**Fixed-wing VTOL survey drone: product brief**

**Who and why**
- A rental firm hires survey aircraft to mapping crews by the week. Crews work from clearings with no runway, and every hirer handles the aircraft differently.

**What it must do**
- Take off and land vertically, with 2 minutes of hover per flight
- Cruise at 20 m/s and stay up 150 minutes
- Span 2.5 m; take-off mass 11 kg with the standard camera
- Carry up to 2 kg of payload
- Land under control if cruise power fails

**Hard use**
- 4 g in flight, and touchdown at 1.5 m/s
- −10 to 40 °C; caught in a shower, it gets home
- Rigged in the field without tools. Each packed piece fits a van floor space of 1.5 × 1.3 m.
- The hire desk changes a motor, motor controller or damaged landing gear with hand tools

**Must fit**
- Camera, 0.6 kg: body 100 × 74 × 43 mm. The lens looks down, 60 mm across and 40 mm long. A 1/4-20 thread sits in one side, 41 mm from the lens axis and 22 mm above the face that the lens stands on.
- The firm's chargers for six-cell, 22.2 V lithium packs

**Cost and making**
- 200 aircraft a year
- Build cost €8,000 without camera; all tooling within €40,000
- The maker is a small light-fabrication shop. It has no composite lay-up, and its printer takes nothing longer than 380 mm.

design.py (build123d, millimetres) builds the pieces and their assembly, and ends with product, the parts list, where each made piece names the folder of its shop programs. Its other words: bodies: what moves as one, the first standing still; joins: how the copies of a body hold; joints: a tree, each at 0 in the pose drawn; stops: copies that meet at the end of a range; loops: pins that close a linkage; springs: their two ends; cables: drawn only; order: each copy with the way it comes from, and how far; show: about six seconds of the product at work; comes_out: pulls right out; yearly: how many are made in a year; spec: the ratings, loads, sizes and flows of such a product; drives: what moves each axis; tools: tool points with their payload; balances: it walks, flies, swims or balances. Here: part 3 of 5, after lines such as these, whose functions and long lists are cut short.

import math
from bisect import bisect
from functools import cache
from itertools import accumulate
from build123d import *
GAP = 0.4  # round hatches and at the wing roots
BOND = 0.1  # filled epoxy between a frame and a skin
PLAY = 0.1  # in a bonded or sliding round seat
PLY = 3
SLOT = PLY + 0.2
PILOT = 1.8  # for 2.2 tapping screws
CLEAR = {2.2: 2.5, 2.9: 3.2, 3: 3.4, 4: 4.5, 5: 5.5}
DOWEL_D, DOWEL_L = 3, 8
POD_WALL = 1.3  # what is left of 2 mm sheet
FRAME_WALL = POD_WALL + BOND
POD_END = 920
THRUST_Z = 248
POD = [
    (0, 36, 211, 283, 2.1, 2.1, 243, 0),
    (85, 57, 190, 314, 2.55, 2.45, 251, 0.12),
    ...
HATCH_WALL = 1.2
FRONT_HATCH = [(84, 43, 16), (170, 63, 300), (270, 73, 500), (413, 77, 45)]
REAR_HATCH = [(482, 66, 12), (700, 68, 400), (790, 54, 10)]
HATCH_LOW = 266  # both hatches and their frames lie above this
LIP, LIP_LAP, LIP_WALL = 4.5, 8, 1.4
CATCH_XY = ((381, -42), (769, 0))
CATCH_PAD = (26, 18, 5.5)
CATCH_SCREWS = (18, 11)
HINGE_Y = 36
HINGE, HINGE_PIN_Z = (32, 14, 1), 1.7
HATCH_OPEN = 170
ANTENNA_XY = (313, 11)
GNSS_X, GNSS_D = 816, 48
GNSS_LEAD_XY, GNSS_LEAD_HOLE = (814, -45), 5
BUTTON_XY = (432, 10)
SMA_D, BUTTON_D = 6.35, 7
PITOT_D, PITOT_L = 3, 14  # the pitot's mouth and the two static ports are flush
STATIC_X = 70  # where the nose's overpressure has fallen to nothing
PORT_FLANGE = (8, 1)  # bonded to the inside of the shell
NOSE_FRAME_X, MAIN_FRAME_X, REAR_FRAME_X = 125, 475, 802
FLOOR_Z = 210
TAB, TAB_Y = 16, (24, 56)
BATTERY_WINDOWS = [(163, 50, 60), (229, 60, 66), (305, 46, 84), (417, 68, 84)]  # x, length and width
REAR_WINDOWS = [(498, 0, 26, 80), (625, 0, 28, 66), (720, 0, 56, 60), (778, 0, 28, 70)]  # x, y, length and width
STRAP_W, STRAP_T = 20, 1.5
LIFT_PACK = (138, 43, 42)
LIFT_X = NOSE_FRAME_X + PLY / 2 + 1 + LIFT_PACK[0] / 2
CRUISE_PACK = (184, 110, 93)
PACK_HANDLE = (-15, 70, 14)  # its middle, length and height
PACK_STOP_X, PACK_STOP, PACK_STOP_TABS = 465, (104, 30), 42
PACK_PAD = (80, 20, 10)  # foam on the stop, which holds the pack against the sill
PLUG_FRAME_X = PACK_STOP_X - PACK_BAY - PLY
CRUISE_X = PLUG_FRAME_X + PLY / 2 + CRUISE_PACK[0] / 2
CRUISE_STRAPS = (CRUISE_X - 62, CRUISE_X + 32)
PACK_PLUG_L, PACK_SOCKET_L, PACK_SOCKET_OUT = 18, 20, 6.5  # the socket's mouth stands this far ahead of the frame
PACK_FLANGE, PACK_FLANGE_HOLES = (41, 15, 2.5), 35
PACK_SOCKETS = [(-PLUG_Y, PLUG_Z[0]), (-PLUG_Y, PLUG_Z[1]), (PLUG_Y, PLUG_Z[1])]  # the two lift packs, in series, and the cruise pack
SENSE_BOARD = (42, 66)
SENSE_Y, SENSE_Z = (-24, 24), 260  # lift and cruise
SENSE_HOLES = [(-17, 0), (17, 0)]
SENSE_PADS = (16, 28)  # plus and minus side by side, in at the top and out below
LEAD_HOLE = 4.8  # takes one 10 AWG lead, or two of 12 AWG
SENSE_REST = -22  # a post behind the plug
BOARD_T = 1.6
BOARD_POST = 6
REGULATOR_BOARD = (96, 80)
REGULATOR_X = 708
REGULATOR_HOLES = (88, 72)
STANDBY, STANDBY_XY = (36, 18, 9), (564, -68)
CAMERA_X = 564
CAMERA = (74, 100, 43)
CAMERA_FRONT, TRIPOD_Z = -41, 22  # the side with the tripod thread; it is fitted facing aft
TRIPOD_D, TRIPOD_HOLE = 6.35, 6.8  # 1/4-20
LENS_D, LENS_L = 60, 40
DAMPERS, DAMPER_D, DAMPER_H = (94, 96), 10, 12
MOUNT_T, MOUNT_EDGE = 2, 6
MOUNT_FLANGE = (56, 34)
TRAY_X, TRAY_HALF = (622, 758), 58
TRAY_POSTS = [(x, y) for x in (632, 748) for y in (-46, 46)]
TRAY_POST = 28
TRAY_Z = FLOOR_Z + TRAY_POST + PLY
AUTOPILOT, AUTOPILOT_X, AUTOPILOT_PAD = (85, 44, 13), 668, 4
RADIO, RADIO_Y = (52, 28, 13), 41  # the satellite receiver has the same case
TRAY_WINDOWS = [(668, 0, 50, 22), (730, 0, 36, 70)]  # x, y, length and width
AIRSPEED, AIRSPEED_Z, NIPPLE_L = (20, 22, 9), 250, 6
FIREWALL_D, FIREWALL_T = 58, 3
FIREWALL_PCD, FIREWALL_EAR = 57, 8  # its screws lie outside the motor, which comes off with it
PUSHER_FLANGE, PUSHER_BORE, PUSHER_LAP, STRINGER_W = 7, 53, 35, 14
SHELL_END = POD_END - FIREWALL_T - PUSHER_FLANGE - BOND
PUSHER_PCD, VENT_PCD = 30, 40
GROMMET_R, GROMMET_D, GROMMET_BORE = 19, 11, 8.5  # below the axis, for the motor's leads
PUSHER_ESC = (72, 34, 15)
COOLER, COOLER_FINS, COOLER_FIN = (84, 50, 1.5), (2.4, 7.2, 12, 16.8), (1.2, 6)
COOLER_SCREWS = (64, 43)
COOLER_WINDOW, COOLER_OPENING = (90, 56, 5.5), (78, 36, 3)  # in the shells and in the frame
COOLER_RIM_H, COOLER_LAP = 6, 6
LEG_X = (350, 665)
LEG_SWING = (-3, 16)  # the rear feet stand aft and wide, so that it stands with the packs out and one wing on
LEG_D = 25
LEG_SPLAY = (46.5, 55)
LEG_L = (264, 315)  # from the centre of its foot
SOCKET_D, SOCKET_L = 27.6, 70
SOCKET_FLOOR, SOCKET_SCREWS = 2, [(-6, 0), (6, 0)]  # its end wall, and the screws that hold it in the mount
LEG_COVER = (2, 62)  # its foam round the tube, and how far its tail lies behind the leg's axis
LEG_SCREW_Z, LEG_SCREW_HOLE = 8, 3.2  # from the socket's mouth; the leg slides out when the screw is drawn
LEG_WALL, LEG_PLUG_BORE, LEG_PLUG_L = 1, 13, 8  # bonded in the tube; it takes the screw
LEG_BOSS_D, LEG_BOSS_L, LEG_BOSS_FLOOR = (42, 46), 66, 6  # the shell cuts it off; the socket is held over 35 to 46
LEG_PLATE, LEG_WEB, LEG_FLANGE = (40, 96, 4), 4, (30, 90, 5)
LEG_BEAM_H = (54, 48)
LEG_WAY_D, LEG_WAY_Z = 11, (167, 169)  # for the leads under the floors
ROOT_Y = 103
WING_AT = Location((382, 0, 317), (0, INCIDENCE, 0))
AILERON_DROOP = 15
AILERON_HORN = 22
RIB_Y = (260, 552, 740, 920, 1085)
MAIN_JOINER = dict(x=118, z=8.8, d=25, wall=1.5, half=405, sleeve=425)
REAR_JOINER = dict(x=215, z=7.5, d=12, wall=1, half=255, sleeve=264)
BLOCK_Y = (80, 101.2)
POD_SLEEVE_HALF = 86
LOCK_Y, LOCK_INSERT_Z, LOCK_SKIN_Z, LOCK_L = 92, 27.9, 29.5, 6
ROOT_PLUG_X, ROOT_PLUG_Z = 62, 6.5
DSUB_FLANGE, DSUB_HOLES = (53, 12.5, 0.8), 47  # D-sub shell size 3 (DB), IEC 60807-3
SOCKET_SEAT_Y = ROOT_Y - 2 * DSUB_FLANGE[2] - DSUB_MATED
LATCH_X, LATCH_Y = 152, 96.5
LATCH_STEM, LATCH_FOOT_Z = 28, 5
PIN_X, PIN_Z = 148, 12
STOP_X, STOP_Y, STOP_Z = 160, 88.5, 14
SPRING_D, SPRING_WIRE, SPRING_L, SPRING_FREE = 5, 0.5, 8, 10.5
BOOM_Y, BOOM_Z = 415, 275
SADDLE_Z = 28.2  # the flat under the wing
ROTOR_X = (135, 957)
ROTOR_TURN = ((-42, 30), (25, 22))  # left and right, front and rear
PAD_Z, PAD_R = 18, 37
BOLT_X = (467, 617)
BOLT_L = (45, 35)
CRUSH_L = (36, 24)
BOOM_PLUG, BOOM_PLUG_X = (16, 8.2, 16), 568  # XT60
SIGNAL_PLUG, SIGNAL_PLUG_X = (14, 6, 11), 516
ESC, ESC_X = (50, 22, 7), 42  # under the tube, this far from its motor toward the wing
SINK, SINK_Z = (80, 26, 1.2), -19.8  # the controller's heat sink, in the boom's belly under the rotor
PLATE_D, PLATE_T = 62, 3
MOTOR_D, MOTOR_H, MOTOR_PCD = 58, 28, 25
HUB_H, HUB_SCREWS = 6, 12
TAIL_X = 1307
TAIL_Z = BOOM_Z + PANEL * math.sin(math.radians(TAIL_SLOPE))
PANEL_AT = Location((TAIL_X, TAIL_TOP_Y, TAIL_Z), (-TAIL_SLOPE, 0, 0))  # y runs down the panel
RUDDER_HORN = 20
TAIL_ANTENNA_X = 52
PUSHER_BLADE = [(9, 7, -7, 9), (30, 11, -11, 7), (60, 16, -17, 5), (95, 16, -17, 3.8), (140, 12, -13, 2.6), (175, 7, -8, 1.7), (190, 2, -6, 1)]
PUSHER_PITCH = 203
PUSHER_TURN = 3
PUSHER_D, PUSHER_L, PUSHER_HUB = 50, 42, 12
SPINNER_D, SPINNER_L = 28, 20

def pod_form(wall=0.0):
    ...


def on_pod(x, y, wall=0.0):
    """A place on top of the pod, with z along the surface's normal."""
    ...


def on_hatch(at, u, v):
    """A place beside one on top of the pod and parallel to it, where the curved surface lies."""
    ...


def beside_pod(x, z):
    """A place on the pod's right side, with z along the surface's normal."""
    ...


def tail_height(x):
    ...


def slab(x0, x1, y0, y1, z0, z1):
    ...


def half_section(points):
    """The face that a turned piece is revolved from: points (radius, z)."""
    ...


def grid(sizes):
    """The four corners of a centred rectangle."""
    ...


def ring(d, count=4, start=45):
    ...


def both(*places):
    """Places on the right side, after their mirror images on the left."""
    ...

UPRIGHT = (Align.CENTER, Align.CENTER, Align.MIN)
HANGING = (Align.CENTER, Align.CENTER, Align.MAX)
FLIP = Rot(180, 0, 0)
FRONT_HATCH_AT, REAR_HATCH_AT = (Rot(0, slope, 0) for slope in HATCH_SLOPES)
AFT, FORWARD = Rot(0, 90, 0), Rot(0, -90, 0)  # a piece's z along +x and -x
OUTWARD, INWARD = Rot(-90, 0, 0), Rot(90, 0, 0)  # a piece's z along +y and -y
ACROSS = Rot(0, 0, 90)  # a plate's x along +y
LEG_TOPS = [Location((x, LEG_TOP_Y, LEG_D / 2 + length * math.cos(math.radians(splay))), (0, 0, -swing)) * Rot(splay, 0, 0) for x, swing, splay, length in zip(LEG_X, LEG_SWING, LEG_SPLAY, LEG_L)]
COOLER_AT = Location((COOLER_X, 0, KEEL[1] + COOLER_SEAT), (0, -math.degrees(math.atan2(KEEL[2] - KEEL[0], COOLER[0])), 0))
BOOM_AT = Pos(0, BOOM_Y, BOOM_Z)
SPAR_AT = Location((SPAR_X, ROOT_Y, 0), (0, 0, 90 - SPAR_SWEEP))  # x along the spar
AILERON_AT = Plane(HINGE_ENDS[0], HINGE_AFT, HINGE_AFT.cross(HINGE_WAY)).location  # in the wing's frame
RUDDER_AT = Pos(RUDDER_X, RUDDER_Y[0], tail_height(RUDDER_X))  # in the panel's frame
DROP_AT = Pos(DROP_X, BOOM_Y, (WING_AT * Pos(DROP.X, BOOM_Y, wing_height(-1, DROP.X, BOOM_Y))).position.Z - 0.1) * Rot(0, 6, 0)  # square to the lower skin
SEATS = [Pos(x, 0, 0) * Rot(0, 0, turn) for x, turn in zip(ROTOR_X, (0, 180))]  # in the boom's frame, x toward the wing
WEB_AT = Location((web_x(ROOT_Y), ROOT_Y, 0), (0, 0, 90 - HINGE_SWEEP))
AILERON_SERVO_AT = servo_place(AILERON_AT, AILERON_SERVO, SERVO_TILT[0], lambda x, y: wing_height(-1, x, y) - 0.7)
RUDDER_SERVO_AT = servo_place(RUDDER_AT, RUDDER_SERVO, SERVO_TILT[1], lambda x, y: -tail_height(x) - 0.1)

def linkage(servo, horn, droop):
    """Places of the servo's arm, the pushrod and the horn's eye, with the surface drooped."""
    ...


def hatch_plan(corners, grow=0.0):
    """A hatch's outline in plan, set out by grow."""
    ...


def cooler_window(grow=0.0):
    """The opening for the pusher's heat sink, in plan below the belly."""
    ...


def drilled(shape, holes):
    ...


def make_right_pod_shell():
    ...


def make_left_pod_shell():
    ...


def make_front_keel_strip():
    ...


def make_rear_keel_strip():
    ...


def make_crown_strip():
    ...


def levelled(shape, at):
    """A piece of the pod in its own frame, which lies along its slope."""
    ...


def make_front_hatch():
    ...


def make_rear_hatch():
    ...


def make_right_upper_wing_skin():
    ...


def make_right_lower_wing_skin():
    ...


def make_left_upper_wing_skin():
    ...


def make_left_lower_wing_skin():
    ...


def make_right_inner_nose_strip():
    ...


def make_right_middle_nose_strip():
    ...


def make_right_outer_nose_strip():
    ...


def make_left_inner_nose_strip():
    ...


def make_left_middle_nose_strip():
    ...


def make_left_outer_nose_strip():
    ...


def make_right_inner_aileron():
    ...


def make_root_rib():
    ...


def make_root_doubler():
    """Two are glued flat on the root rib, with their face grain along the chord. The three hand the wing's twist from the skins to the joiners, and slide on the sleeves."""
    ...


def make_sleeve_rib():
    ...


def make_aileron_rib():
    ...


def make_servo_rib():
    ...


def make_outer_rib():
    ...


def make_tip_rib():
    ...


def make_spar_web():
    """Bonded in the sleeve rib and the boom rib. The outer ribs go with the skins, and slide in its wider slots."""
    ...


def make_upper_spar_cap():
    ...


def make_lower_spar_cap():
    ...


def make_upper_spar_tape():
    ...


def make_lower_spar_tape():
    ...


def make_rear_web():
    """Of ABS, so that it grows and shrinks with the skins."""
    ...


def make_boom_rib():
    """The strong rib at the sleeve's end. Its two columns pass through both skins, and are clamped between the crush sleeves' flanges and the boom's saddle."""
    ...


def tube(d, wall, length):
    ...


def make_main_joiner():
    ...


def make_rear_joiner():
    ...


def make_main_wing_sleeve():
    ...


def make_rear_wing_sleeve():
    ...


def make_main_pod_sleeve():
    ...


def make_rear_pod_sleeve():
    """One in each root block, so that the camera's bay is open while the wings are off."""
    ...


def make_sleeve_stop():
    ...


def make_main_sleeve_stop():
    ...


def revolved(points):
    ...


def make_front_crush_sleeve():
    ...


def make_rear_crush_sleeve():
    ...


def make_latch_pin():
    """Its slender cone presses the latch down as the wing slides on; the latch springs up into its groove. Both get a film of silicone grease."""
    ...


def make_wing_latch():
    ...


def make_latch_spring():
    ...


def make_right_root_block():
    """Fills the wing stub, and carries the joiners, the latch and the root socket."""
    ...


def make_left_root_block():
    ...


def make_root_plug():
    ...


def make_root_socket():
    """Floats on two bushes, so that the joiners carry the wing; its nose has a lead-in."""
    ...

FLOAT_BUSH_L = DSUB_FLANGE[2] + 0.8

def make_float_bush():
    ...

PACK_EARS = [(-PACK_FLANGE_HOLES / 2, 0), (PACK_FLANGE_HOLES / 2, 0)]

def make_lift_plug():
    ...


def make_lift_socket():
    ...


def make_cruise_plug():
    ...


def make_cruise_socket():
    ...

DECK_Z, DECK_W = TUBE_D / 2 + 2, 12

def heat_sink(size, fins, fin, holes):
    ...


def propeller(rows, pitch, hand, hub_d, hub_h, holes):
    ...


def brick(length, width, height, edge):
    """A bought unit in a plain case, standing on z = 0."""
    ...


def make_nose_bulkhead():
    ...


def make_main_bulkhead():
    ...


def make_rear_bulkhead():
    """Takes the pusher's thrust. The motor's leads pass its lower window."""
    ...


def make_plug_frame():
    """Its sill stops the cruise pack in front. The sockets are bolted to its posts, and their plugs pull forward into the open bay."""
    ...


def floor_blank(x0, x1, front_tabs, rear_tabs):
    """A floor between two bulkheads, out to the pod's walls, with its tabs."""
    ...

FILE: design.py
STRAPS = [*((x, CRUISE_PACK[1]) for x in CRUISE_STRAPS), (LIFT_X, 2 * LIFT_PACK[1] + 1)]


def make_battery_floor():
    with BuildPart() as floor:
        with BuildSketch():
            add(floor_blank(NOSE_FRAME_X + PLY / 2, MAIN_FRAME_X - PLY / 2, TAB_Y[0], TAB_Y[0]))
            with Locations(*[(x, side * (width + PLY) / 2) for x, width in STRAPS for side in (-1, 1)]):
                Rectangle(STRAP_W + 2, PLY, mode=Mode.SUBTRACT)
            with Locations(*[(x, side * PACK_STOP_TABS) for x in (PLUG_FRAME_X, PACK_STOP_X) for side in (-1, 1)]):
                Rectangle(SLOT, TAB + 0.2, mode=Mode.SUBTRACT)
            for x, length, width in BATTERY_WINDOWS:
                with Locations((x, 0)):
                    RectangleRounded(length, width, 10, mode=Mode.SUBTRACT)
        extrude(amount=-PLY)
    return floor.part


def make_pack_stop():
    """Carries the pad behind the cruise pack."""
    with BuildPart() as stop:
        with BuildSketch() as blank:
            Rectangle(*PACK_STOP, align=(Align.CENTER, Align.MIN))
            fillet(blank.vertices().group_by(Axis.Y)[-1], 10)
            with Locations((-PACK_STOP_TABS, 0), (PACK_STOP_TABS, 0)):
                Rectangle(TAB, 2 * PLY)
        extrude(amount=PLY / 2, both=True)
    return stop.part


def make_pack_pad():
    """Drawn free; a pack of 184 squeezes it by 3."""
    with BuildPart() as pad:
        Box(*PACK_PAD, align=HANGING)
    return pad.part


def make_rear_floor():
    with BuildPart() as floor:
        with BuildSketch():
            add(floor_blank(MAIN_FRAME_X + PLY / 2, REAR_FRAME_X - PLY / 2, TAB_Y[1], TAB_Y[0]))
            with Locations((CAMERA_X, 0)):
                RectangleRounded(LENS_D + 16, LENS_D + 16, 20, mode=Mode.SUBTRACT)
                with Locations(*grid(DAMPERS)):
                    Circle(CLEAR[3] / 2, mode=Mode.SUBTRACT)
            for x, y, length, width in REAR_WINDOWS:
                with Locations((x, y)):
                    RectangleRounded(length, width, 8, mode=Mode.SUBTRACT)
        extrude(amount=-PLY)
    return floor.part


def leg_mount(k):
    """An I-beam from a floor down to the belly. The bosses of a pair of legs meet in its middle, and reach out to the shell."""
    here = Pos(-LEG_X[k], 0, PLY - FLOOR_Z)
    tops = [here * at for at in both(LEG_TOPS[k])]
    with BuildPart() as mount:
        Box(*LEG_PLATE, align=HANGING)
        Box(LEG_WEB, LEG_PLATE[1], LEG_BEAM_H[k], align=HANGING)
        with Locations((0, 0, -LEG_BEAM_H[k])):
            Box(*LEG_FLANGE, align=UPRIGHT)
        with Locations(*[at * Pos(0, 0, LEG_BOSS_FLOOR) for at in tops]):
            Cylinder(LEG_BOSS_D[k] / 2, LEG_BOSS_L, align=HANGING)
        with Locations(*tops):
            Cylinder((SOCKET_D + 2 * PLAY) / 2, LEG_BOSS_L, align=HANGING, mode=Mode.SUBTRACT)
        with Locations(*[at * Pos(x, y, 0) for at in tops for x, y in SOCKET_SCREWS]):
            Cylinder(2, 5, align=UPRIGHT, mode=Mode.SUBTRACT)
        with Locations(here * Pos(LEG_X[k], 0, LEG_WAY_Z[k]) * AFT):
            Cylinder(LEG_WAY_D / 2, LEG_PLATE[0], mode=Mode.SUBTRACT)
        split(bisect_by=Plane.XY, keep=Keep.BOTTOM)
        add(pod_form(FRAME_WALL).moved(here), mode=Mode.INTERSECT)
    return mount.part


def make_front_leg_mount():
    return leg_mount(0)


def make_rear_leg_mount():
    return leg_mount(1)


FOOT_H = 10
LEG_PLUG_D = LEG_D - 2 * LEG_WALL - 2 * PLAY


def side_drilled(shape, z, d=LEG_SCREW_HOLE):
    """With a hole in its front wall."""
    return drilled(shape, [(Pos(-LEG_D / 2, 0, z) * AFT, d, LEG_D / 2)])


def make_leg_socket():
    """Two screws through its end wall hold it in the mount; they are reached up its bore when the leg is out."""
    r, b, edge, end = SOCKET_D / 2, (LEG_D + PLAY) / 2, 0.4, SOCKET_L - SOCKET_FLOOR
    section = [(0, SOCKET_L), (r - edge, SOCKET_L), (r, SOCKET_L - edge), (r, edge), (r - edge, 0), (b + edge, 0), (b, edge), (b, end), (0, end)]
    return side_drilled(drilled(revolved(section), [(Pos(x, y, SOCKET_L), CLEAR[3], 5) for x, y in SOCKET_SCREWS]), LEG_SCREW_Z)


def make_leg_plug():
    """Tapped M3. The screw draws the leg against the socket's wall; the leg's end stands on the socket's end wall."""
    r, b, edge = LEG_PLUG_D / 2, LEG_PLUG_BORE / 2, 0.3
    section = [(b, 0), (r - edge, 0), (r, edge), (r, LEG_PLUG_L - edge), (r - edge, LEG_PLUG_L), (b, LEG_PLUG_L)]
    return side_drilled(revolved(section), LEG_PLUG_L / 2, 3)


def leg(length):
    return side_drilled(tube(LEG_D, LEG_WALL, length - FOOT_H - SOCKET_FLOOR), length - FOOT_H - SOCKET_L + LEG_SCREW_Z)


def make_leg():
    return leg(LEG_L[0])


def make_rear_leg():
    return leg(LEG_L[1])


def leg_cover(length):
    """Streamlined foam, bonded on the leg from its foot to the socket's mouth."""
    wall, tail = LEG_COVER
    with BuildPart() as cover:
        with BuildSketch():
            Circle(LEG_D / 2 + wall)
            with Locations((tail, 0)):
                Circle(1.5)
            make_hull()
            Circle((LEG_D + PLAY) / 2, mode=Mode.SUBTRACT)
        extrude(amount=length - FOOT_H - SOCKET_L - 1)
    return cover.part


def make_leg_cover():
    return leg_cover(LEG_L[0])


def make_rear_leg_cover():
    return leg_cover(LEG_L[1])


def make_foot():
    with BuildPart() as foot:
        with BuildSketch(Plane.XZ):
            with BuildLine():
                side = Polyline((LEG_D / 2, 0), (LEG_D / 2, FOOT_H), (LEG_D / 2 - 1.02, FOOT_H), (LEG_D / 2 - 1.02, FOOT_H + 12), (8, FOOT_H + 12), (8, 2), (0, 2), (0, -LEG_D / 2))
                RadiusArc(side @ 1, side @ 0, -LEG_D / 2)
            make_face()
        revolve(axis=Axis.Z)
    return foot.part


def make_firewall():
    with BuildPart() as wall:
        with BuildSketch() as blank:
            Circle(FIREWALL_D / 2)
            with Locations(*ring(FIREWALL_PCD)):
                Circle(FIREWALL_EAR / 2)
            fillet([v for v in blank.vertices() if abs(math.hypot(v.X, v.Y) - FIREWALL_D / 2) < 0.01 and abs(v.X * v.Y) > 1], 2)
            with Locations(*ring(FIREWALL_PCD)):
                Circle(CLEAR[3] / 2, mode=Mode.SUBTRACT)
            Circle(5.5, mode=Mode.SUBTRACT)
            with Locations(*ring(PUSHER_PCD)):
                Circle(CLEAR[4] / 2, mode=Mode.SUBTRACT)
            with Locations(*ring(VENT_PCD, start=0)[1:]):
                Circle(3.75, mode=Mode.SUBTRACT)
            with Locations((GROMMET_R, 0)):
                Circle(GROMMET_D / 2, mode=Mode.SUBTRACT)
        extrude(amount=-FIREWALL_T)
    return wall.part


def make_pusher_mount():
    """A liner that laps inside the tail cone. Its collar carries the cone on from the shells' ends, and keeps the firewall's heat off them; its stringers reach the rear bulkhead, and back the seams."""
    start, lap, face = REAR_FRAME_X + PLY / 2 + BOND, SHELL_END - PUSHER_LAP, POD_END - FIREWALL_T
    end = Pos(face, 0, THRUST_Z) * AFT
    with BuildPart() as collar:
        add(slab(face - PUSHER_FLANGE, face, -100, 100, THRUST_Z - 100, THRUST_Z + 100))
        add(pod_form(), mode=Mode.INTERSECT)
        with Locations(end):
            Cylinder(PUSHER_BORE / 2, PUSHER_FLANGE, align=HANGING, mode=Mode.SUBTRACT)
    with BuildPart() as mount:
        with Locations(Pos(start, 0, THRUST_Z) * AFT):
            Box(200, STRINGER_W, SHELL_END - start, align=UPRIGHT)
            Box(STRINGER_W, 200, SHELL_END - start, align=UPRIGHT)
        add(slab(lap, SHELL_END + 1, -100, 100, THRUST_Z - 100, THRUST_Z + 100))
        add(pod_form(FRAME_WALL), mode=Mode.INTERSECT)
        add(pod_form(FRAME_WALL + LIP_WALL), mode=Mode.SUBTRACT)
        add(collar.part)
        with Locations(end), PolarLocations(FIREWALL_PCD / 2, 4, 45):
            Cylinder(FIREWALL_EAR / 2, PUSHER_FLANGE, align=HANGING)
            Cylinder(2, PUSHER_FLANGE - 1, align=HANGING, mode=Mode.SUBTRACT)
    return mount.part


COOLER_HOLES = grid(COOLER_SCREWS)


def make_pusher_heat_sink():
    """123 cm2 in the airstream: 1.8 K/W with the bond, so the controller runs 18 K over the air in cruise and 45 K in a climb."""
    return heat_sink(COOLER, COOLER_FINS, COOLER_FIN, COOLER_HOLES)

def make_controller_frame():
    """Its lap is bonded inside the shells, across their seam. Its rim fills their window and takes the heat sink, which comes out from below with the controller."""
    around = lambda z0, z1: slab(-100, 100, -100, 100, z0, z1).moved(COOLER_AT)
    with BuildPart() as rim:
        extrude(cooler_window(-GAP), 60)
        add(around(0, COOLER_RIM_H), mode=Mode.INTERSECT)
    with BuildPart() as frame:
        extrude(cooler_window(COOLER_LAP), 60)
        add(pod_form(FRAME_WALL), mode=Mode.INTERSECT)
        add(pod_form(FRAME_WALL + LIP_WALL), mode=Mode.SUBTRACT)
        extrude(cooler_window(-GAP - 1), 60, mode=Mode.SUBTRACT)
        add(rim.part)
        with BuildSketch(Plane(COOLER_AT)):
            RectangleRounded(*COOLER_OPENING)
            with Locations(*COOLER_HOLES):
                Circle(PILOT / 2)
        extrude(amount=COOLER_RIM_H, mode=Mode.SUBTRACT)
    return levelled(frame.part, COOLER_AT)


def grommet(hole, bore, length):
    """A flanged rubber sleeve; its flange lies below z = 0."""
    r, b = hole / 2 - 0.02, bore / 2
    return revolved([(b, -1.5), (r + 1.5, -1.5), (r + 1.5, 0), (r, 0), (r, length), (b, length)])


def make_lead_grommet():
    return grommet(GROMMET_D, GROMMET_BORE, FIREWALL_T - 0.1)


def make_deck_grommet():
    return grommet(GNSS_LEAD_HOLE, 2.6, 2.5)


# ---------------------------------------------------------------- pusher, z aft from the firewall

def make_pusher_stator():
    """The base has 4 x M4 on a 30 circle."""
    with BuildPart() as stator:
        revolve(half_section([(5.5, 0), (PUSHER_D / 2, 0), (PUSHER_D / 2, 5), (18, 5), (18, 9), (20.5, 9), (20.5, 29), (7, 29), (7, 33), (4.03, 33), (4.03, 2), (5.5, 2)]), Axis.Z)
        with Locations(*ring(PUSHER_PCD)):
            Cylinder(2, 7, align=UPRIGHT, mode=Mode.SUBTRACT)
        with Locations(*ring(VENT_PCD, start=0)[1:]):
            Cylinder(3.5, 8, align=UPRIGHT, mode=Mode.SUBTRACT)
        with Locations((GROMMET_R, 0)):
            Cylinder(GROMMET_BORE / 2, 8, align=UPRIGHT, mode=Mode.SUBTRACT)
    return stator.part


PUSHER_SHAFT_END = PUSHER_L + PUSHER_HUB + 9


def make_pusher_rotor():
    r = PUSHER_D / 2
    with BuildPart() as rotor:
        revolve(half_section([(0, 0.8), (5, 0.8), (5, 1.9), (4, 1.9), (4, 33.5), (21, 33.5), (21, 5.7), (r, 5.7), (r, 34), (r - 5, 39), (12, 39), (12, PUSHER_L), (4, PUSHER_L),
                              (4, PUSHER_SHAFT_END), (0, PUSHER_SHAFT_END)]), Axis.Z)
        with Locations((0, 0, 33)), PolarLocations(16.3, 6):
            Cylinder(3, 8, align=UPRIGHT, mode=Mode.SUBTRACT)
    return rotor.part


def make_pusher_propeller():
    return propeller(PUSHER_BLADE, PUSHER_PITCH, 1, SPINNER_D, PUSHER_HUB, [(0, 8.1)])


def make_spinner_nut():
    with BuildPart() as part:
        with BuildSketch(Plane.XZ):
            with BuildLine():
                base = Polyline((0, SPINNER_L), (0, 12), (4, 12), (4, 0), (SPINNER_D / 2, 0), (SPINNER_D / 2, 2))
                Spline(base @ 1, (9, 14), base @ 0, tangents=((0, 1), (-1, 0.2)))
            make_face()
        revolve(axis=Axis.Z)
        with Locations(Pos(0, 0, 15) * AFT):
            Cylinder(1.3, SPINNER_D, mode=Mode.SUBTRACT)
    return part.part


# ---------------------------------------------------------------- hatch fittings

PAD_TOP = -HATCH_WALL - 0.25
SEAT_TOP = PAD_TOP - CATCH_PAD[2]


def hatch_frame(corners, catch_xy, brackets, trim):
    """The recessed lip under a hatch, with the bracket that the thumb screw draws the hatch down on. trim: what is left off, seen from the side."""
    catch = on_pod(*catch_xy)
    with BuildPart() as frame:
        extrude(hatch_plan(corners, LIP_LAP), 100)
        extrude(hatch_plan(corners, -LIP), 100, mode=Mode.SUBTRACT)
        add(pod_form(FRAME_WALL + LIP_WALL), mode=Mode.SUBTRACT)
        add([slab(*box).moved(catch) for box in brackets])
        with Locations(catch * Pos(0, 0, SEAT_TOP)):
            Cylinder(4.5, 7, align=HANGING)
            Cylinder(2, 8, align=HANGING, mode=Mode.SUBTRACT)
        add(pod_form(FRAME_WALL), mode=Mode.INTERSECT)
        with BuildSketch(Plane.XZ):
            Polygon(*trim, (trim[-1][0], HATCH_LOW), (trim[0][0], HATCH_LOW), align=None)
        extrude(amount=ROOT_Y, both=True, mode=Mode.SUBTRACT)
    return frame.part


def make_front_hatch_frame():
    bracket = [(-5, 35, -10, 10, SEAT_TOP - 3, SEAT_TOP), (27, 35, -10, 10, SEAT_TOP - 1, 8)]
    return levelled(hatch_frame(FRONT_HATCH, CATCH_XY[0], bracket, [(60, 279), (262, 320.5)]), FRONT_HATCH_AT)


def make_rear_hatch_frame():
    """Its lip runs on under the hinge line, up to the main bulkhead, and leads drips off to the sides."""
    bracket = [(-10, 27, -12, 12, SEAT_TOP - 3, SEAT_TOP), (18, 27, -12, 12, SEAT_TOP - 1, 8)]
    return levelled(hatch_frame(REAR_HATCH, CATCH_XY[1], bracket, [(MAIN_FRAME_X + x, 400) for x in (-10, PLY / 2 + 2 * BOND)]), REAR_HATCH_AT)


def make_catch_pad():
    with BuildPart() as pad:
        with BuildSketch():
            RectangleRounded(*CATCH_PAD[:2], 3)
            Circle(CLEAR[3] / 2, mode=Mode.SUBTRACT)
            with Locations(*grid(CATCH_SCREWS)):
                Circle(PILOT / 2, mode=Mode.SUBTRACT)
        extrude(amount=-CATCH_PAD[2])
    return pad.part


def hinge_half(way, knuckles):
    """One half of a hatch hinge, along way (1 or -1). knuckles: (y, width). The ribs at the ends of both halves meet when it is open."""
    reach, width, thick = HINGE[0] / 2, *HINGE[1:]
    rib = lambda x: (way * x, HINGE_PIN_Z + x * math.tan(math.radians(90 - HATCH_OPEN / 2)))
    with BuildPart() as half:
        with BuildSketch(Plane.XZ):
            Polygon(*[(way * 2, 0), (way * reach, 0), rib(reach), rib(reach - 2), (way * (reach - 4), thick), (way * 2, thick)][::way], align=None)
        extrude(amount=width / 2, both=True)
        for y, length in knuckles:
            with Locations(Pos(0, y, HINGE_PIN_Z) * INWARD):
                Cylinder(HINGE_PIN_Z - 0.1, length)
            with Locations((way * 1.6, y, 0)):
                Box(2, length, thick - 0.1, align=UPRIGHT)
        with Locations(Pos(0, 0, HINGE_PIN_Z) * INWARD):
            Cylinder(*((0.7, width - 1) if way < 0 else (0.74, width)), mode=Mode.ADD if way < 0 else Mode.SUBTRACT)
    return half.part


def make_hinge_leaf():
    return hinge_half(-1, [(-5.25, 3.5), (5.25, 3.5)])


def make_hinge_flap():
    return hinge_half(1, [(0, 6.8)])


def make_thumb_screw():
    return revolved([(0, -12), (1.5, -12), (1.5, 0), (3, 0), (3, 2.5), (4.5, 2.5), (4.5, 5), (0, 5)])


def make_antenna_socket():
    """An SMA bulkhead jack: 1/4-36 barrel."""
    with BuildPart() as jack:
        revolve(half_section([(0, -8), (SMA_D / 2, -8), (SMA_D / 2, 11), (2.2, 11), (2.2, 9), (0, 9)]), Axis.Z)
        with BuildSketch():
            RegularPolygon(5, 6, major_radius=False)
        extrude(amount=2.5)
    return jack.part


def panel_nut(d, flats):
    with BuildPart() as part:
        with BuildSketch():
            RegularPolygon(flats / 2, 6, major_radius=False)
            Circle(d / 2, mode=Mode.SUBTRACT)
        extrude(amount=-2)
    return part.part


def make_antenna_nut():
    return panel_nut(SMA_D, 8)


def make_button_nut():
    return panel_nut(BUTTON_D, 10)


def make_satellite_antenna():
    with BuildPart() as puck:
        Cylinder(GNSS_D / 2, 14, align=UPRIGHT)
        fillet(puck.edges().sort_by(Axis.Z)[-1], 5)
    return puck.part


def make_arming_button():
    return revolved([(0, -12), (BUTTON_D / 2, -12), (BUTTON_D / 2, 0), (5, 0), (5, 1.5), (2.5, 1.5), (2.5, 4.5), (0, 4.5)])


# ---------------------------------------------------------------- packs, boards, avionics and camera

def make_cruise_pack():
    middle, length, height = PACK_HANDLE
    with BuildPart() as pack:
        add(brick(*CRUISE_PACK, 4))
        with BuildSketch(Plane((middle, 0, CRUISE_PACK[2]), (1, 0, 0), (0, -1, 0))):  # its webbing handle
            RectangleRounded(length, 2 * height, height - 2)
            RectangleRounded(length - 2 * STRAP_T, 2 * (height - STRAP_T), height - 2 - STRAP_T, mode=Mode.SUBTRACT)
        extrude(amount=STRAP_W / 2, both=True)
    return pack.part


def make_lift_pack():
    return brick(*LIFT_PACK, 3)


def strap(width, height):
    """A hook-and-loop strap round a pack and the floor."""
    with BuildPart() as part:
        with BuildSketch(Plane.YZ):
            with Locations((0, (height - PLY) / 2)):
                RectangleRounded(width + 2 * STRAP_T, height + PLY + 2 * STRAP_T, STRAP_T)
                Rectangle(width, height + PLY, mode=Mode.SUBTRACT)
        extrude(amount=STRAP_W / 2, both=True)
    return part.part


def make_cruise_strap():
    return strap(STRAPS[0][1], CRUISE_PACK[2])


def make_lift_strap():
    return strap(STRAPS[2][1], LIFT_PACK[2])


def board(size, holes, leads=()):
    with BuildPart() as part:
        with BuildSketch():
            RectangleRounded(*size, 2)
            with Locations(*holes):
                Circle(1.35, mode=Mode.SUBTRACT)
            for spot in leads:
                with Locations(spot):
                    Circle(LEAD_HOLE / 2, mode=Mode.SUBTRACT)
        extrude(amount=BOARD_T)
    return part.part


def make_sense_board():
    return board(SENSE_BOARD, SENSE_HOLES, grid(SENSE_PADS))


def make_regulator_board():
    return board(REGULATOR_BOARD, grid(REGULATOR_HOLES))


def make_board_carrier():
    """On the back of the main bulkhead, for the two sense boards, with a roof against drips."""
    width, eaves = SENSE_Y[1] - SENSE_Y[0] + SENSE_BOARD[0], SENSE_BOARD[1] / 2 + 2
    with BuildPart() as carrier:
        with BuildSketch():
            RectangleRounded(width, 12, 3)
            with Locations(*[(y, eaves / 2) for y in SENSE_Y]):
                Rectangle(6, eaves)
            with Locations((0, eaves)):
                Rectangle(width + 6, 6)
            with Locations(*[(y, SENSE_REST / 2) for y in SENSE_Y]):
                SlotCenterToCenter(-SENSE_REST, 6, rotation=90)
        extrude(amount=1.5)
        with Locations((0, eaves + 1, 0)):
            Box(width + 6, 1, 16, align=UPRIGHT)
        with Locations(*[(y, SENSE_REST) for y in SENSE_Y]):
            Cylinder(2, BOARD_POST, align=UPRIGHT)
        with Locations(*[(y + u, v) for y in SENSE_Y for u, v in SENSE_HOLES]):
            Cylinder(2.7, BOARD_POST, align=UPRIGHT)
            Cylinder(PILOT / 2, 20, mode=Mode.SUBTRACT)
    return carrier.part


def make_avionics_frame():
    """On the rear floor: short posts for the regulator board, tall ones for the tray."""
    corners = [(REGULATOR_X + u, v) for u, v in grid(REGULATOR_HOLES)]
    with BuildPart() as frame:
        with BuildSketch():
            with Locations(((TRAY_X[0] + TRAY_X[1]) / 2 + 3, 0)):
                RectangleRounded(TRAY_X[1] - TRAY_X[0] + 2, 104, 6)
                RectangleRounded(TRAY_X[1] - TRAY_X[0] - 18, 62, 6, mode=Mode.SUBTRACT)
        extrude(amount=1.2)
        with Locations(*corners):
            Cylinder(2.7, BOARD_POST, align=UPRIGHT)
            Cylinder(PILOT / 2, 20, mode=Mode.SUBTRACT)
        with Locations(*TRAY_POSTS):
            Cylinder(4, TRAY_POST, align=UPRIGHT)
        with Locations(*[(x, y, TRAY_POST) for x, y in TRAY_POSTS]):
            Cylinder(1.2, 9, align=HANGING, mode=Mode.SUBTRACT)
    return frame.part


def make_avionics_tray():
    with BuildPart() as tray:
        with BuildSketch() as blank:
            edge = [(TRAY_X[0], TRAY_HALF), (TRAY_X[1] - 46, TRAY_HALF), (TRAY_X[1], TRAY_HALF - 7)]
            Polygon(*[(x, -y) for x, y in edge], *reversed(edge), align=None)
            fillet(blank.vertices(), 8)
            with Locations(*TRAY_POSTS):
                Circle(CLEAR[2.9] / 2, mode=Mode.SUBTRACT)
            for x, y, length, width in TRAY_WINDOWS:
                with Locations((x, y)):
                    RectangleRounded(length, width, 6, mode=Mode.SUBTRACT)
        extrude(amount=-PLY)
    return tray.part


def make_autopilot_pad():
    with BuildPart() as pad:
        with BuildSketch():
            RectangleRounded(70, 38, 4)
        extrude(amount=AUTOPILOT_PAD)
    return pad.part


def make_autopilot():
    return brick(*AUTOPILOT, 2)


def make_radio():
    return brick(*RADIO, 1.5)


def make_satellite_receiver():
    return brick(*RADIO, 1.5)


def make_pusher_controller():
    return brick(*PUSHER_ESC, 2)


def make_standby_converter():
    return brick(*STANDBY, 1.5)


NIPPLE_Z, NIPPLE_PITCH = 4, 6.5  # above the sensor's middle


def make_airspeed_sensor():
    """The middle nipple is the pitot's; the outer two are joined, for the static ports."""
    with BuildPart() as sensor:
        add(brick(*AIRSPEED, 1))
        with Locations((0, -NIPPLE_Z, 0)), GridLocations(NIPPLE_PITCH, 0, 3, 1):
            Cylinder(PITOT_D / 2, AIRSPEED[2] + NIPPLE_L, align=UPRIGHT)
    return sensor.part


def air_port(bore, depth):
    """A nipple whose flange lies a depth behind its mouth."""
    with BuildPart() as port:
        Cylinder(PITOT_D / 2, PITOT_L, align=UPRIGHT)
        with Locations((0, 0, PITOT_L - depth)):
            Cylinder(PORT_FLANGE[0] / 2, PORT_FLANGE[1], align=HANGING)
        Hole(bore / 2)
    return port.part


def make_pitot_tube():
    return air_port(2, POD_WALL)


def make_static_port():
    return air_port(1, FRAME_WALL + BOND)


def make_camera():
    with BuildPart() as camera:
        with Locations((CAMERA_FRONT + CAMERA[0] / 2, 0)):
            add(brick(*CAMERA, 3))
        Cylinder(LENS_D / 2, LENS_L, align=HANGING)
        with Locations(Pos(CAMERA_FRONT, 0, TRIPOD_Z) * AFT):
            Cylinder(TRIPOD_D / 2, 7, align=UPRIGHT, mode=Mode.SUBTRACT)  # 1/4-20
    return camera.part


def make_camera_screw():
    return revolved([(0, -7), (TRIPOD_D / 2, -7), (TRIPOD_D / 2, 0), (6, 0), (6, 1), (11, 1), (11, 5), (0, 5)])


MOUNT_BEND_X = CAMERA_FRONT + MOUNT_T  # where the bend starts; its inner radius is one thickness


def mount_base():
    with BuildSketch() as base:
        RectangleRounded(*(size + 2 * MOUNT_EDGE for size in DAMPERS), 5)
        Circle(LENS_D / 2 + 1, mode=Mode.SUBTRACT)
        with Locations((0, -43), (0, 43)):
            SlotOverall(70, 11, mode=Mode.SUBTRACT)
        with Locations((42, 0)):
            SlotOverall(64, 11, rotation=90, mode=Mode.SUBTRACT)
        with Locations(*grid(DAMPERS)):
            Circle(CLEAR[3] / 2, mode=Mode.SUBTRACT)
        with Locations((MOUNT_BEND_X - 15, 0)):
            Rectangle(30, MOUNT_FLANGE[0], mode=Mode.SUBTRACT)
        with Locations(*[(MOUNT_BEND_X - 12, side * (MOUNT_FLANGE[0] + 3) / 2) for side in (-1, 1)]):
            SlotOverall(32, 3, mode=Mode.SUBTRACT)
    return base.sketch


def make_camera_mount():
    with BuildPart() as mount:
        extrude(mount_base(), MOUNT_T, (0, 0, 1))
        with BuildSketch(Plane.XZ):
            with Locations((MOUNT_BEND_X, 2 * MOUNT_T)):
                Circle(2 * MOUNT_T)
                Circle(MOUNT_T, mode=Mode.SUBTRACT)
                Rectangle(10, 10, align=Align.MAX, mode=Mode.INTERSECT)
        extrude(amount=MOUNT_FLANGE[0] / 2, both=True)
        with BuildSketch(Plane.YZ.offset(CAMERA_FRONT)) as flange:
            with Locations((0, 2 * MOUNT_T)):
                Rectangle(MOUNT_FLANGE[0], MOUNT_FLANGE[1] - 2 * MOUNT_T, align=(Align.CENTER, Align.MIN))
            fillet(flange.vertices().group_by(Axis.Y)[-1], 5)
            with Locations((0, MOUNT_T + TRIPOD_Z)):
                Circle(TRIPOD_HOLE / 2, mode=Mode.SUBTRACT)
        extrude(amount=-MOUNT_T)
    return mount.part


def make_camera_damper():
    r, h = DAMPER_D / 2, DAMPER_H
    return revolved([(1.5, 0), (r, 0), (r, 2), (r - 1, h / 2), (r, h - 2), (r, h), (1.5, h), (1.5, h - 5), (0, h - 5), (0, 5), (1.5, 5)])


# ---------------------------------------------------------------- standard parts

def screw(d, length, head, key, tip=None):
    """head: points (radius, z) from its rim up. key: across the flats of its socket."""
    tip = tip or (0.38 * d, 0.12 * d)
    with BuildPart() as part:
        revolve(half_section([(0, -length), (tip[0], -length), (d / 2, tip[1] - length), (d / 2, min(0, head[0][1])), *head[head[0][0] == d / 2:], (0, head[-1][1])]), Axis.Z)
        with BuildSketch(Plane.XY.offset(head[-1][1])):
            RegularPolygon(key / 2, 6, major_radius=False)
        extrude(amount=-0.4 * d, mode=Mode.SUBTRACT)
    return part.part


@cache
def cap_screw(d, length):
    r = {3: 2.75, 4: 3.5, 5: 4.25}[d]
    return screw(d, length, [(r, 0), (r, 0.9 * d), (r - 0.08 * d, d)], {3: 2.5, 4: 3, 5: 4}[d])


@cache
def button_screw(length):
    return screw(3, length, [(2.85, 0), (2.85, 0.25), (2.6, 0.66), (1.3, 1.65)], 2)


@cache
def countersunk_screw(length):
    return screw(3, length, [(1.5, -1.86), (3.36, 0)], 2)


@cache
def tapping_screw(d, length):
    return screw(d, length, [(0.95 * d, 0), (0.95 * d, 0.48 * d), (0.63 * d, 0.83 * d)], 0.6 * d, (0.2, 0.8 * d))


def insert(d, length):
    return revolved([(d / 2, -length), (d / 2 + 0.5, -length), (d / 2 + 0.5, 0), (d / 2, 0)])


def nut(d, flats, height, collar=0):
    """collar: its whole height, if it has a nylon ring."""
    with BuildPart() as part:
        with BuildSketch():
            RegularPolygon(flats / 2, 6, major_radius=False)
        extrude(amount=height)
        if collar:
            Cylinder(0.46 * flats, collar, align=UPRIGHT)
        Cylinder(d / 2, 12, mode=Mode.SUBTRACT)
    return part.part


def make_pin_nut():
    return nut(4, 7, 3.2, 5)


def make_frame_nut():
    return nut(3, 5.5, 2.4, 4)


def make_plug_nut():
    return nut(3, 5.5, 2.4)


def make_lock_washer():
    return tube(7, 1.9, 0.5)


def dowel(length):
    return revolved([(0, 0), (1.2, 0), (1.5, 0.3), (1.5, length - 0.3), (1.2, length), (0, length)])


def make_boom_dowel():
    return dowel(DOWEL_L)


def make_stop_pin():
    return dowel(12)


# ---------------------------------------------------------------- where the pieces go; the left side's copies come first

def across_x(x, z=0):
    """A plate that stands across the pod: its x along y, its y up."""
    return Plane.YZ.offset(x).location * Pos(0, z, 0)


def in_wing(x, y, z=0):
    return WING_AT * Pos(x, y, z)


CATCHES = [on_pod(*xy) for xy in CATCH_XY]
HINGE_FOOT = on_pod(REAR_HATCH[0][0], HINGE_Y - HINGE[1] / 2)
HINGES = both(Location(HINGE_FOOT.position + (0, HINGE[1] / 2, 0), (0, HINGE_FOOT.orientation.Y, 0)))  # bedded level, so that their pins line up
LEGS = both(*LEG_TOPS)
FEET = [at * Pos(0, 0, -length) for at, length in zip(LEGS, 2 * LEG_L)]
LEG_TURNS = [math.degrees(math.atan(math.tan(math.radians(swing)) * math.cos(math.radians(splay)))) for swing, splay in zip(LEG_SWING, LEG_SPLAY)]  # set the covers along the airflow
LEG_COVER_AT = [at * Pos(0, 0, FOOT_H - length) for at, length in zip(both(*[top * Rot(0, 0, turn) for top, turn in zip(LEG_TOPS, LEG_TURNS)]), 2 * LEG_L)]
LEG_SCREWS = [at * Pos(0, 0, LEG_SCREW_Z - SOCKET_L) for at in LEGS]
STATIC_PORTS = both(beside_pod(STATIC_X, POD[0][6]))
PUSHER_AT = Pos(POD_END, 0, THRUST_Z) * AFT
PUSHER_HUB_AT = PUSHER_AT * Pos(0, 0, PUSHER_L + PUSHER_HUB) * Rot(0, 0, PUSHER_TURN)
PACK_SOCKET_X = PLUG_FRAME_X - PLY / 2 - PACK_SOCKET_OUT
PACK_PLUGS = [across_x(PACK_SOCKET_X) * Pos(y, z, 0) * ACROSS for y, z in PACK_SOCKETS]
LIFT_PACK_Y = (LIFT_PACK[1] + 1) / 2
SENSE_BOARDS = [across_x(MAIN_FRAME_X + PLY / 2 + BOARD_POST, SENSE_Z) * Pos(y, 0, 0) for y in SENSE_Y]
REGULATOR_AT = Pos(REGULATOR_X, 0, FLOOR_Z + BOARD_POST)
MOUNT_AT = Location((CAMERA_X, 0, FLOOR_Z + DAMPER_H), (0, 0, 180))
CAMERA_AT = MOUNT_AT * Pos(0, 0, MOUNT_T)
LATCHES = both(in_wing(LATCH_X, LATCH_Y))
ROOT_PLUGS = both(in_wing(ROOT_PLUG_X, ROOT_Y, ROOT_PLUG_Z) * INWARD)
ROOT_SOCKETS = both(in_wing(ROOT_PLUG_X, SOCKET_SEAT_Y, ROOT_PLUG_Z) * OUTWARD)
DSUB_EARS = [(-DSUB_HOLES / 2, 0), (DSUB_HOLES / 2, 0)]
LOCK_AT = in_wing(MAIN_JOINER["x"], LOCK_Y)
BOLTS = [BOOM_AT * Pos(x, 0, SADDLE_Z) for x in BOLT_X]
BOOM_PLUGS, SIGNAL_PLUGS = (both(BOOM_AT * Pos(x, 0, DECK_Z + size[1] / 2) * AFT * ACROSS) for x, size in ((BOOM_PLUG_X, BOOM_PLUG), (SIGNAL_PLUG_X, SIGNAL_PLUG)))
SINKS = both(*[BOOM_AT * at * Pos(ESC_X, 0, SINK_Z) for at in SEATS])
PADS = both(*[BOOM_AT * Pos(x, 0, PAD_Z) for x in ROTOR_X])
MOTORS = [at * Pos(0, 0, PLATE_T) for at in PADS]
ROTORS = [at * Rot(0, 0, turn) for at, turn in zip(MOTORS, ROTOR_TURN[0] + ROTOR_TURN[1])]
HUBS = [at * Pos(0, 0, MOTOR_H) for at in ROTORS]
WASHERS = [at * Pos(0, 0, HUB_H) for at in HUBS]

# Control surfaces: hinge frame, servo, horn, droop
CONTROLS = [(WING_AT * AILERON_AT, AILERON_SERVO_AT, AILERON_HORN, AILERON_DROOP), (PANEL_AT * RUDDER_AT, RUDDER_SERVO_AT, RUDDER_HORN, 0)]
SURFACES = both(*[hinge for hinge, *_ in CONTROLS])
BAYS = [hinge * servo for hinge, servo, *_ in CONTROLS]
ARMS, RODS, EYES = (both(*[hinge * linkage(*rest)[k] * OUTWARD for hinge, *rest in CONTROLS]) for k in range(3))
AILERON_PLACE = WING_AT * AILERON_AT * Rot(0, AILERON_DROOP, 0)
TAIL_ANTENNA_AT = Pos(TAIL_X + TAIL_ANTENNA_X, 0, TAIL_Z + tail_height(TAIL_ANTENNA_X))


def copies(piece, places):
    return [at * piece for at in places]


def spread(places, spots, z=0, turn=Location()):
    """A pattern of spots at each of several places."""
    return [at * Pos(x, y, z) * turn for at in places for x, y in spots]


if __name__ == "__main__":
    assembly = Compound(children=[
        Location() * make_right_pod_shell(),  # Right pod shell-1
        Location() * make_left_pod_shell(),  # Left pod shell-1
        Location() * make_front_keel_strip(),  # Front keel strip-1
        Location() * make_rear_keel_strip(),  # Rear keel strip-1
        Location() * make_crown_strip(),  # Crown strip-1
        across_x(NOSE_FRAME_X) * make_nose_bulkhead(),  # Nose bulkhead-1
        across_x(MAIN_FRAME_X) * make_main_bulkhead(),  # Main bulkhead-1
        across_x(REAR_FRAME_X) * make_rear_bulkhead(),  # Rear bulkhead-1
        across_x(PLUG_FRAME_X) * make_plug_frame(),  # Plug frame-1
        Pos(0, 0, FLOOR_Z) * make_battery_floor(),  # Battery floor-1
        Pos(0, 0, FLOOR_Z) * make_rear_floor(),  # Rear floor-1
        across_x(PACK_STOP_X, FLOOR_Z) * make_pack_stop(),  # Pack stop-1
        Pos(LEG_X[0], 0, FLOOR_Z - PLY) * make_front_leg_mount(),  # Front leg mount-1
        Pos(LEG_X[1], 0, FLOOR_Z - PLY) * make_rear_leg_mount(),  # Rear leg mount-1
        *copies(make_leg_socket(), [at * Pos(0, 0, -SOCKET_L) for at in LEGS]),  # Leg socket
        *copies(insert(3, 4), spread(LEGS, SOCKET_SCREWS, 0, FLIP)),  # Leg socket insert
        *copies(cap_screw(3, 6), spread(LEGS, SOCKET_SCREWS, -SOCKET_FLOOR, FLIP)),  # Leg socket screw
        *copies(make_leg(), [at * Pos(0, 0, FOOT_H) for at in FEET[::2]]),  # Leg
        *copies(make_rear_leg(), [at * Pos(0, 0, FOOT_H) for at in FEET[1::2]]),  # Rear leg
        *copies(make_foot(), FEET),  # Foot
        *copies(make_leg_cover(), LEG_COVER_AT[::2]),  # Leg cover
        *copies(make_rear_leg_cover(), LEG_COVER_AT[1::2]),  # Rear leg cover
        *copies(button_screw(8), [at * FORWARD * Pos(0, 0, SOCKET_D / 2) for at in LEG_SCREWS]),  # Leg screw
        *copies(make_leg_plug(), [at * Pos(0, 0, -LEG_PLUG_L / 2) for at in LEG_SCREWS]),  # Leg plug

        FRONT_HATCH_AT * make_front_hatch(),  # Front hatch-1
        REAR_HATCH_AT * make_rear_hatch(),  # Rear hatch-1
        FRONT_HATCH_AT * make_front_hatch_frame(),  # Front hatch frame-1
        REAR_HATCH_AT * make_rear_hatch_frame(),  # Rear hatch frame-1
        *copies(make_hinge_leaf(), HINGES),  # Hinge leaf
        *copies(make_hinge_flap(), HINGES),  # Hinge flap
        *copies(make_catch_pad(), [at * Pos(0, 0, PAD_TOP) for at in CATCHES]),  # Catch pad
        *copies(tapping_screw(2.2, 6.5), [on_hatch(at, u, v) for at in CATCHES for u, v in grid(CATCH_SCREWS)]),  # Catch pad screw
        *copies(insert(3, 4), [at * Pos(0, 0, SEAT_TOP) for at in CATCHES]),  # Catch insert
        *copies(make_thumb_screw(), CATCHES),  # Thumb screw
        on_pod(*ANTENNA_XY) * make_antenna_socket(),  # Antenna socket-1
        on_pod(*ANTENNA_XY) * Pos(0, 0, -HATCH_WALL - 0.1) * make_antenna_nut(),  # Antenna nut-1
        on_pod(GNSS_X, 0) * make_satellite_antenna(),  # Satellite antenna-1
        on_pod(*GNSS_LEAD_XY) * FLIP * make_deck_grommet(),  # Deck grommet-1
        on_pod(*BUTTON_XY) * make_arming_button(),  # Arming button-1
        on_pod(*BUTTON_XY) * Pos(0, 0, -POD_WALL - 0.1) * make_button_nut(),  # Button nut-1

        Location() * make_pusher_mount(),  # Pusher mount-1
        *copies(insert(3, 4), spread([PUSHER_AT], ring(FIREWALL_PCD), -FIREWALL_T)),  # Mount insert
        PUSHER_AT * make_firewall(),  # Firewall-1
        *copies(cap_screw(3, 8), spread([PUSHER_AT], ring(FIREWALL_PCD))),  # Firewall screw
        *copies(make_lead_grommet(), [*both(DROP_AT), PUSHER_AT * Pos(GROMMET_R, 0, -FIREWALL_T)]),  # Lead grommet
        PUSHER_AT * make_pusher_stator(),  # Pusher stator-1
        PUSHER_AT * make_pusher_rotor(),  # Pusher rotor-1
        *copies(cap_screw(4, 8), spread([PUSHER_AT], ring(PUSHER_PCD), -FIREWALL_T, FLIP)),  # Pusher screw
        PUSHER_HUB_AT * FLIP * make_pusher_propeller(),  # Pusher propeller-1
        PUSHER_HUB_AT * make_spinner_nut(),  # Spinner nut-1

        Pos(CRUISE_X, 0, FLOOR_Z) * make_cruise_pack(),  # Cruise pack-1
        *copies(make_lift_pack(), both(Pos(LIFT_X, LIFT_PACK_Y, FLOOR_Z))),  # Lift pack
        *copies(make_cruise_strap(), [Pos(x, 0, FLOOR_Z) for x in CRUISE_STRAPS]),  # Cruise strap
        Pos(LIFT_X, 0, FLOOR_Z) * make_lift_strap(),  # Lift strap-1
        across_x(PACK_STOP_X - PLY / 2, FLOOR_Z + PACK_STOP[1] / 2) * make_pack_pad(),  # Pack pad-1
        *copies(make_lift_plug(), PACK_PLUGS[:2]),  # Lift plug
        *copies(make_lift_socket(), PACK_PLUGS[:2]),  # Lift socket
        PACK_PLUGS[2] * make_cruise_plug(),  # Cruise plug-1
        PACK_PLUGS[2] * make_cruise_socket(),  # Cruise socket-1
        *copies(button_screw(10), spread(PACK_PLUGS, PACK_EARS, PACK_SOCKET_OUT - PACK_FLANGE[2], FLIP)),  # Frame screw
        *copies(make_frame_nut(), spread(PACK_PLUGS, PACK_EARS, PACK_SOCKET_OUT + PLY, ACROSS)),  # Frame nut
        across_x(MAIN_FRAME_X + PLY / 2, SENSE_Z) * make_board_carrier(),  # Board carrier-1
        *copies(make_sense_board(), SENSE_BOARDS),  # Sense board
        *copies(tapping_screw(2.2, 6.5), spread(SENSE_BOARDS, SENSE_HOLES, BOARD_T)),  # Sense board screw
        Pos(0, 0, FLOOR_Z) * make_avionics_frame(),  # Avionics frame-1
        REGULATOR_AT * make_regulator_board(),  # Regulator board-1
        *copies(tapping_screw(2.2, 6.5), spread([REGULATOR_AT], grid(REGULATOR_HOLES), BOARD_T)),  # Regulator board screw
        Pos(*STANDBY_XY, FLOOR_Z) * make_standby_converter(),  # Standby converter-1
        Pos(0, 0, TRAY_Z) * make_avionics_tray(),  # Avionics tray-1
        *copies(tapping_screw(2.9, 9.5), [Pos(x, y, TRAY_Z) for x, y in TRAY_POSTS]),  # Tray screw
        Pos(AUTOPILOT_X, 0, TRAY_Z) * make_autopilot_pad(),  # Autopilot pad-1
        Pos(AUTOPILOT_X, 0, TRAY_Z + AUTOPILOT_PAD) * make_autopilot(),  # Autopilot-1
        Pos(AUTOPILOT_X, -RADIO_Y, TRAY_Z) * make_radio(),  # Radio-1
        Pos(AUTOPILOT_X, RADIO_Y, TRAY_Z) * make_satellite_receiver(),  # Satellite receiver-1
        COOLER_AT * make_controller_frame(),  # Controller frame-1
        COOLER_AT * make_pusher_heat_sink(),  # Pusher heat sink-1
        COOLER_AT * make_pusher_controller(),  # Pusher controller-1
        *copies(tapping_screw(2.2, 6.5), spread([COOLER_AT], COOLER_HOLES, -COOLER[2], FLIP)),  # Pusher sink screw
        across_x(NOSE_FRAME_X - PLY / 2, AIRSPEED_Z) * FLIP * make_airspeed_sensor(),  # Airspeed sensor-1
        Pos(0.5 + PITOT_L, 0, POD[0][6]) * FORWARD * make_pitot_tube(),  # Pitot tube-1
        *copies(make_static_port(), [at * Pos(0, 0, -PITOT_L) for at in STATIC_PORTS]),  # Static port
        *copies(make_camera_damper(), spread([MOUNT_AT], grid(DAMPERS), -DAMPER_H)),  # Camera damper
        *copies(cap_screw(3, 6), spread([MOUNT_AT], grid(DAMPERS), -DAMPER_H - PLY, FLIP)),  # Lower damper screw
        *copies(cap_screw(3, 6), spread([CAMERA_AT], grid(DAMPERS))),  # Upper damper screw
        MOUNT_AT * make_camera_mount(),  # Camera mount-1
        CAMERA_AT * make_camera(),  # Camera-1
        CAMERA_AT * Pos(CAMERA_FRONT - MOUNT_T, 0, TRIPOD_Z) * FORWARD * make_camera_screw(),  # Camera screw-1

        WING_AT * make_right_root_block(),  # Right root block-1
        WING_AT * make_left_root_block(),  # Left root block-1
        in_wing(MAIN_JOINER["x"], -POD_SLEEVE_HALF, MAIN_JOINER["z"]) * OUTWARD * make_main_pod_sleeve(),  # Main pod sleeve-1
        *copies(make_rear_pod_sleeve(), both(in_wing(REAR_JOINER["x"], BLOCK_Y[0], REAR_JOINER["z"]) * OUTWARD)),  # Rear pod sleeve
        in_wing(MAIN_JOINER["x"], -MAIN_JOINER["half"], MAIN_JOINER["z"]) * OUTWARD * make_main_joiner(),  # Main joiner-1

        in_wing(REAR_JOINER["x"], -REAR_JOINER["half"], REAR_JOINER["z"]) * OUTWARD * make_rear_joiner(),  # Rear joiner-1
        *copies(insert(3, 4), both(LOCK_AT * Pos(0, 0, LOCK_INSERT_Z))),  # Lock insert
        *copies(make_lock_washer(), both(LOCK_AT * Pos(0, 0, LOCK_SKIN_Z))),  # Lock washer
        *copies(cap_screw(3, LOCK_L), both(LOCK_AT * Pos(0, 0, LOCK_SKIN_Z + 0.5))),  # Lock screw
        *copies(make_wing_latch(), LATCHES),  # Wing latch
        *copies(make_latch_spring(), [at * Pos(0, 0, LATCH_FOOT_Z - SPRING_L) for at in LATCHES]),  # Latch spring
        *copies(make_stop_pin(), both(in_wing(STOP_X, STOP_Y, STOP_Z) * OUTWARD)),  # Stop pin
        *copies(make_root_socket(), ROOT_SOCKETS),  # Root socket
        *copies(make_float_bush(), spread(ROOT_SOCKETS, DSUB_EARS)),  # Float bush
        *copies(tapping_screw(2.2, 6.5), spread(ROOT_SOCKETS, DSUB_EARS, FLOAT_BUSH_L)),  # Socket screw

        WING_AT * make_right_upper_wing_skin(),  # Right upper wing skin-1
        WING_AT * make_right_lower_wing_skin(),  # Right lower wing skin-1
        WING_AT * make_left_upper_wing_skin(),  # Left upper wing skin-1
        WING_AT * make_left_lower_wing_skin(),  # Left lower wing skin-1
        WING_AT * make_right_inner_nose_strip(),  # Right inner nose strip-1
        WING_AT * make_right_middle_nose_strip(),  # Right middle nose strip-1
        WING_AT * make_right_outer_nose_strip(),  # Right outer nose strip-1
        WING_AT * make_left_inner_nose_strip(),  # Left inner nose strip-1
        WING_AT * make_left_middle_nose_strip(),  # Left middle nose strip-1
        WING_AT * make_left_outer_nose_strip(),  # Left outer nose strip-1
        *copies(make_root_rib(), both(in_wing(0, ROOT_Y + PLY / 2))),  # Root rib
        *copies(make_root_doubler(), both(*[in_wing(0, ROOT_Y + k * PLY) for k in (1.5, 2.5)])),  # Root doubler
        *copies(make_sleeve_rib(), both(in_wing(0, RIB_Y[0]))),  # Sleeve rib
        *copies(make_boom_rib(), both(in_wing(0, BOOM_Y))),  # Boom rib
        *copies(make_aileron_rib(), both(in_wing(0, RIB_Y[1]))),  # Aileron rib
        *copies(make_servo_rib(), both(in_wing(0, RIB_Y[2]))),  # Servo rib
        *copies(make_outer_rib(), both(in_wing(0, RIB_Y[3]))),  # Outer rib
        *copies(make_tip_rib(), both(in_wing(0, RIB_Y[4]))),  # Tip rib
        *copies(make_spar_web(), both(WING_AT * SPAR_AT)),  # Spar web
        *copies(make_upper_spar_cap(), both(WING_AT * SPAR_AT)),  # Upper spar cap
        *copies(make_lower_spar_cap(), both(WING_AT * SPAR_AT)),  # Lower spar cap
        *copies(make_upper_spar_tape(), both(WING_AT * SPAR_AT)),  # Upper spar tape
        *copies(make_lower_spar_tape(), both(WING_AT * SPAR_AT)),  # Lower spar tape
        *copies(make_rear_web(), both(WING_AT * WEB_AT)),  # Rear web
        *copies(make_main_wing_sleeve(), both(in_wing(MAIN_JOINER["x"], ROOT_Y, MAIN_JOINER["z"]) * OUTWARD)),  # Main wing sleeve
        *copies(make_rear_wing_sleeve(), both(in_wing(REAR_JOINER["x"], ROOT_Y, REAR_JOINER["z"]) * OUTWARD)),  # Rear wing sleeve
        *copies(make_sleeve_stop(), both(in_wing(REAR_JOINER["x"], REAR_JOINER["half"] + 0.3, REAR_JOINER["z"]) * OUTWARD)),  # Sleeve stop
        *copies(make_main_sleeve_stop(), both(in_wing(MAIN_JOINER["x"], MAIN_JOINER["half"] + 0.3, MAIN_JOINER["z"]) * OUTWARD)),  # Main sleeve stop
        *copies(make_latch_pin(), both(in_wing(PIN_X, ROOT_Y, PIN_Z) * INWARD)),  # Latch pin
        *copies(make_pin_nut(), both(in_wing(PIN_X, ROOT_Y + PLY, PIN_Z) * OUTWARD)),  # Pin nut
        *copies(make_root_plug(), ROOT_PLUGS),  # Root plug
        *copies(button_screw(8), spread(ROOT_PLUGS, DSUB_EARS, DSUB_FLANGE[2])),  # Plug screw
        *copies(make_plug_nut(), spread(ROOT_PLUGS, DSUB_EARS, -PLY, FLIP * ACROSS)),  # Plug nut
        *copies(make_front_crush_sleeve(), both(BOLTS[0])),  # Front crush sleeve
        *copies(make_rear_crush_sleeve(), both(BOLTS[1])),  # Rear crush sleeve
        *copies(cap_screw(5, BOLT_L[0]), both(BOLTS[0] * Pos(0, 0, CRUSH_L[0]))),  # Front boom bolt
        *copies(cap_screw(5, BOLT_L[1]), both(BOLTS[1] * Pos(0, 0, CRUSH_L[1]))),  # Rear boom bolt

        AILERON_PLACE * make_right_inner_aileron(),  # Right inner aileron-1
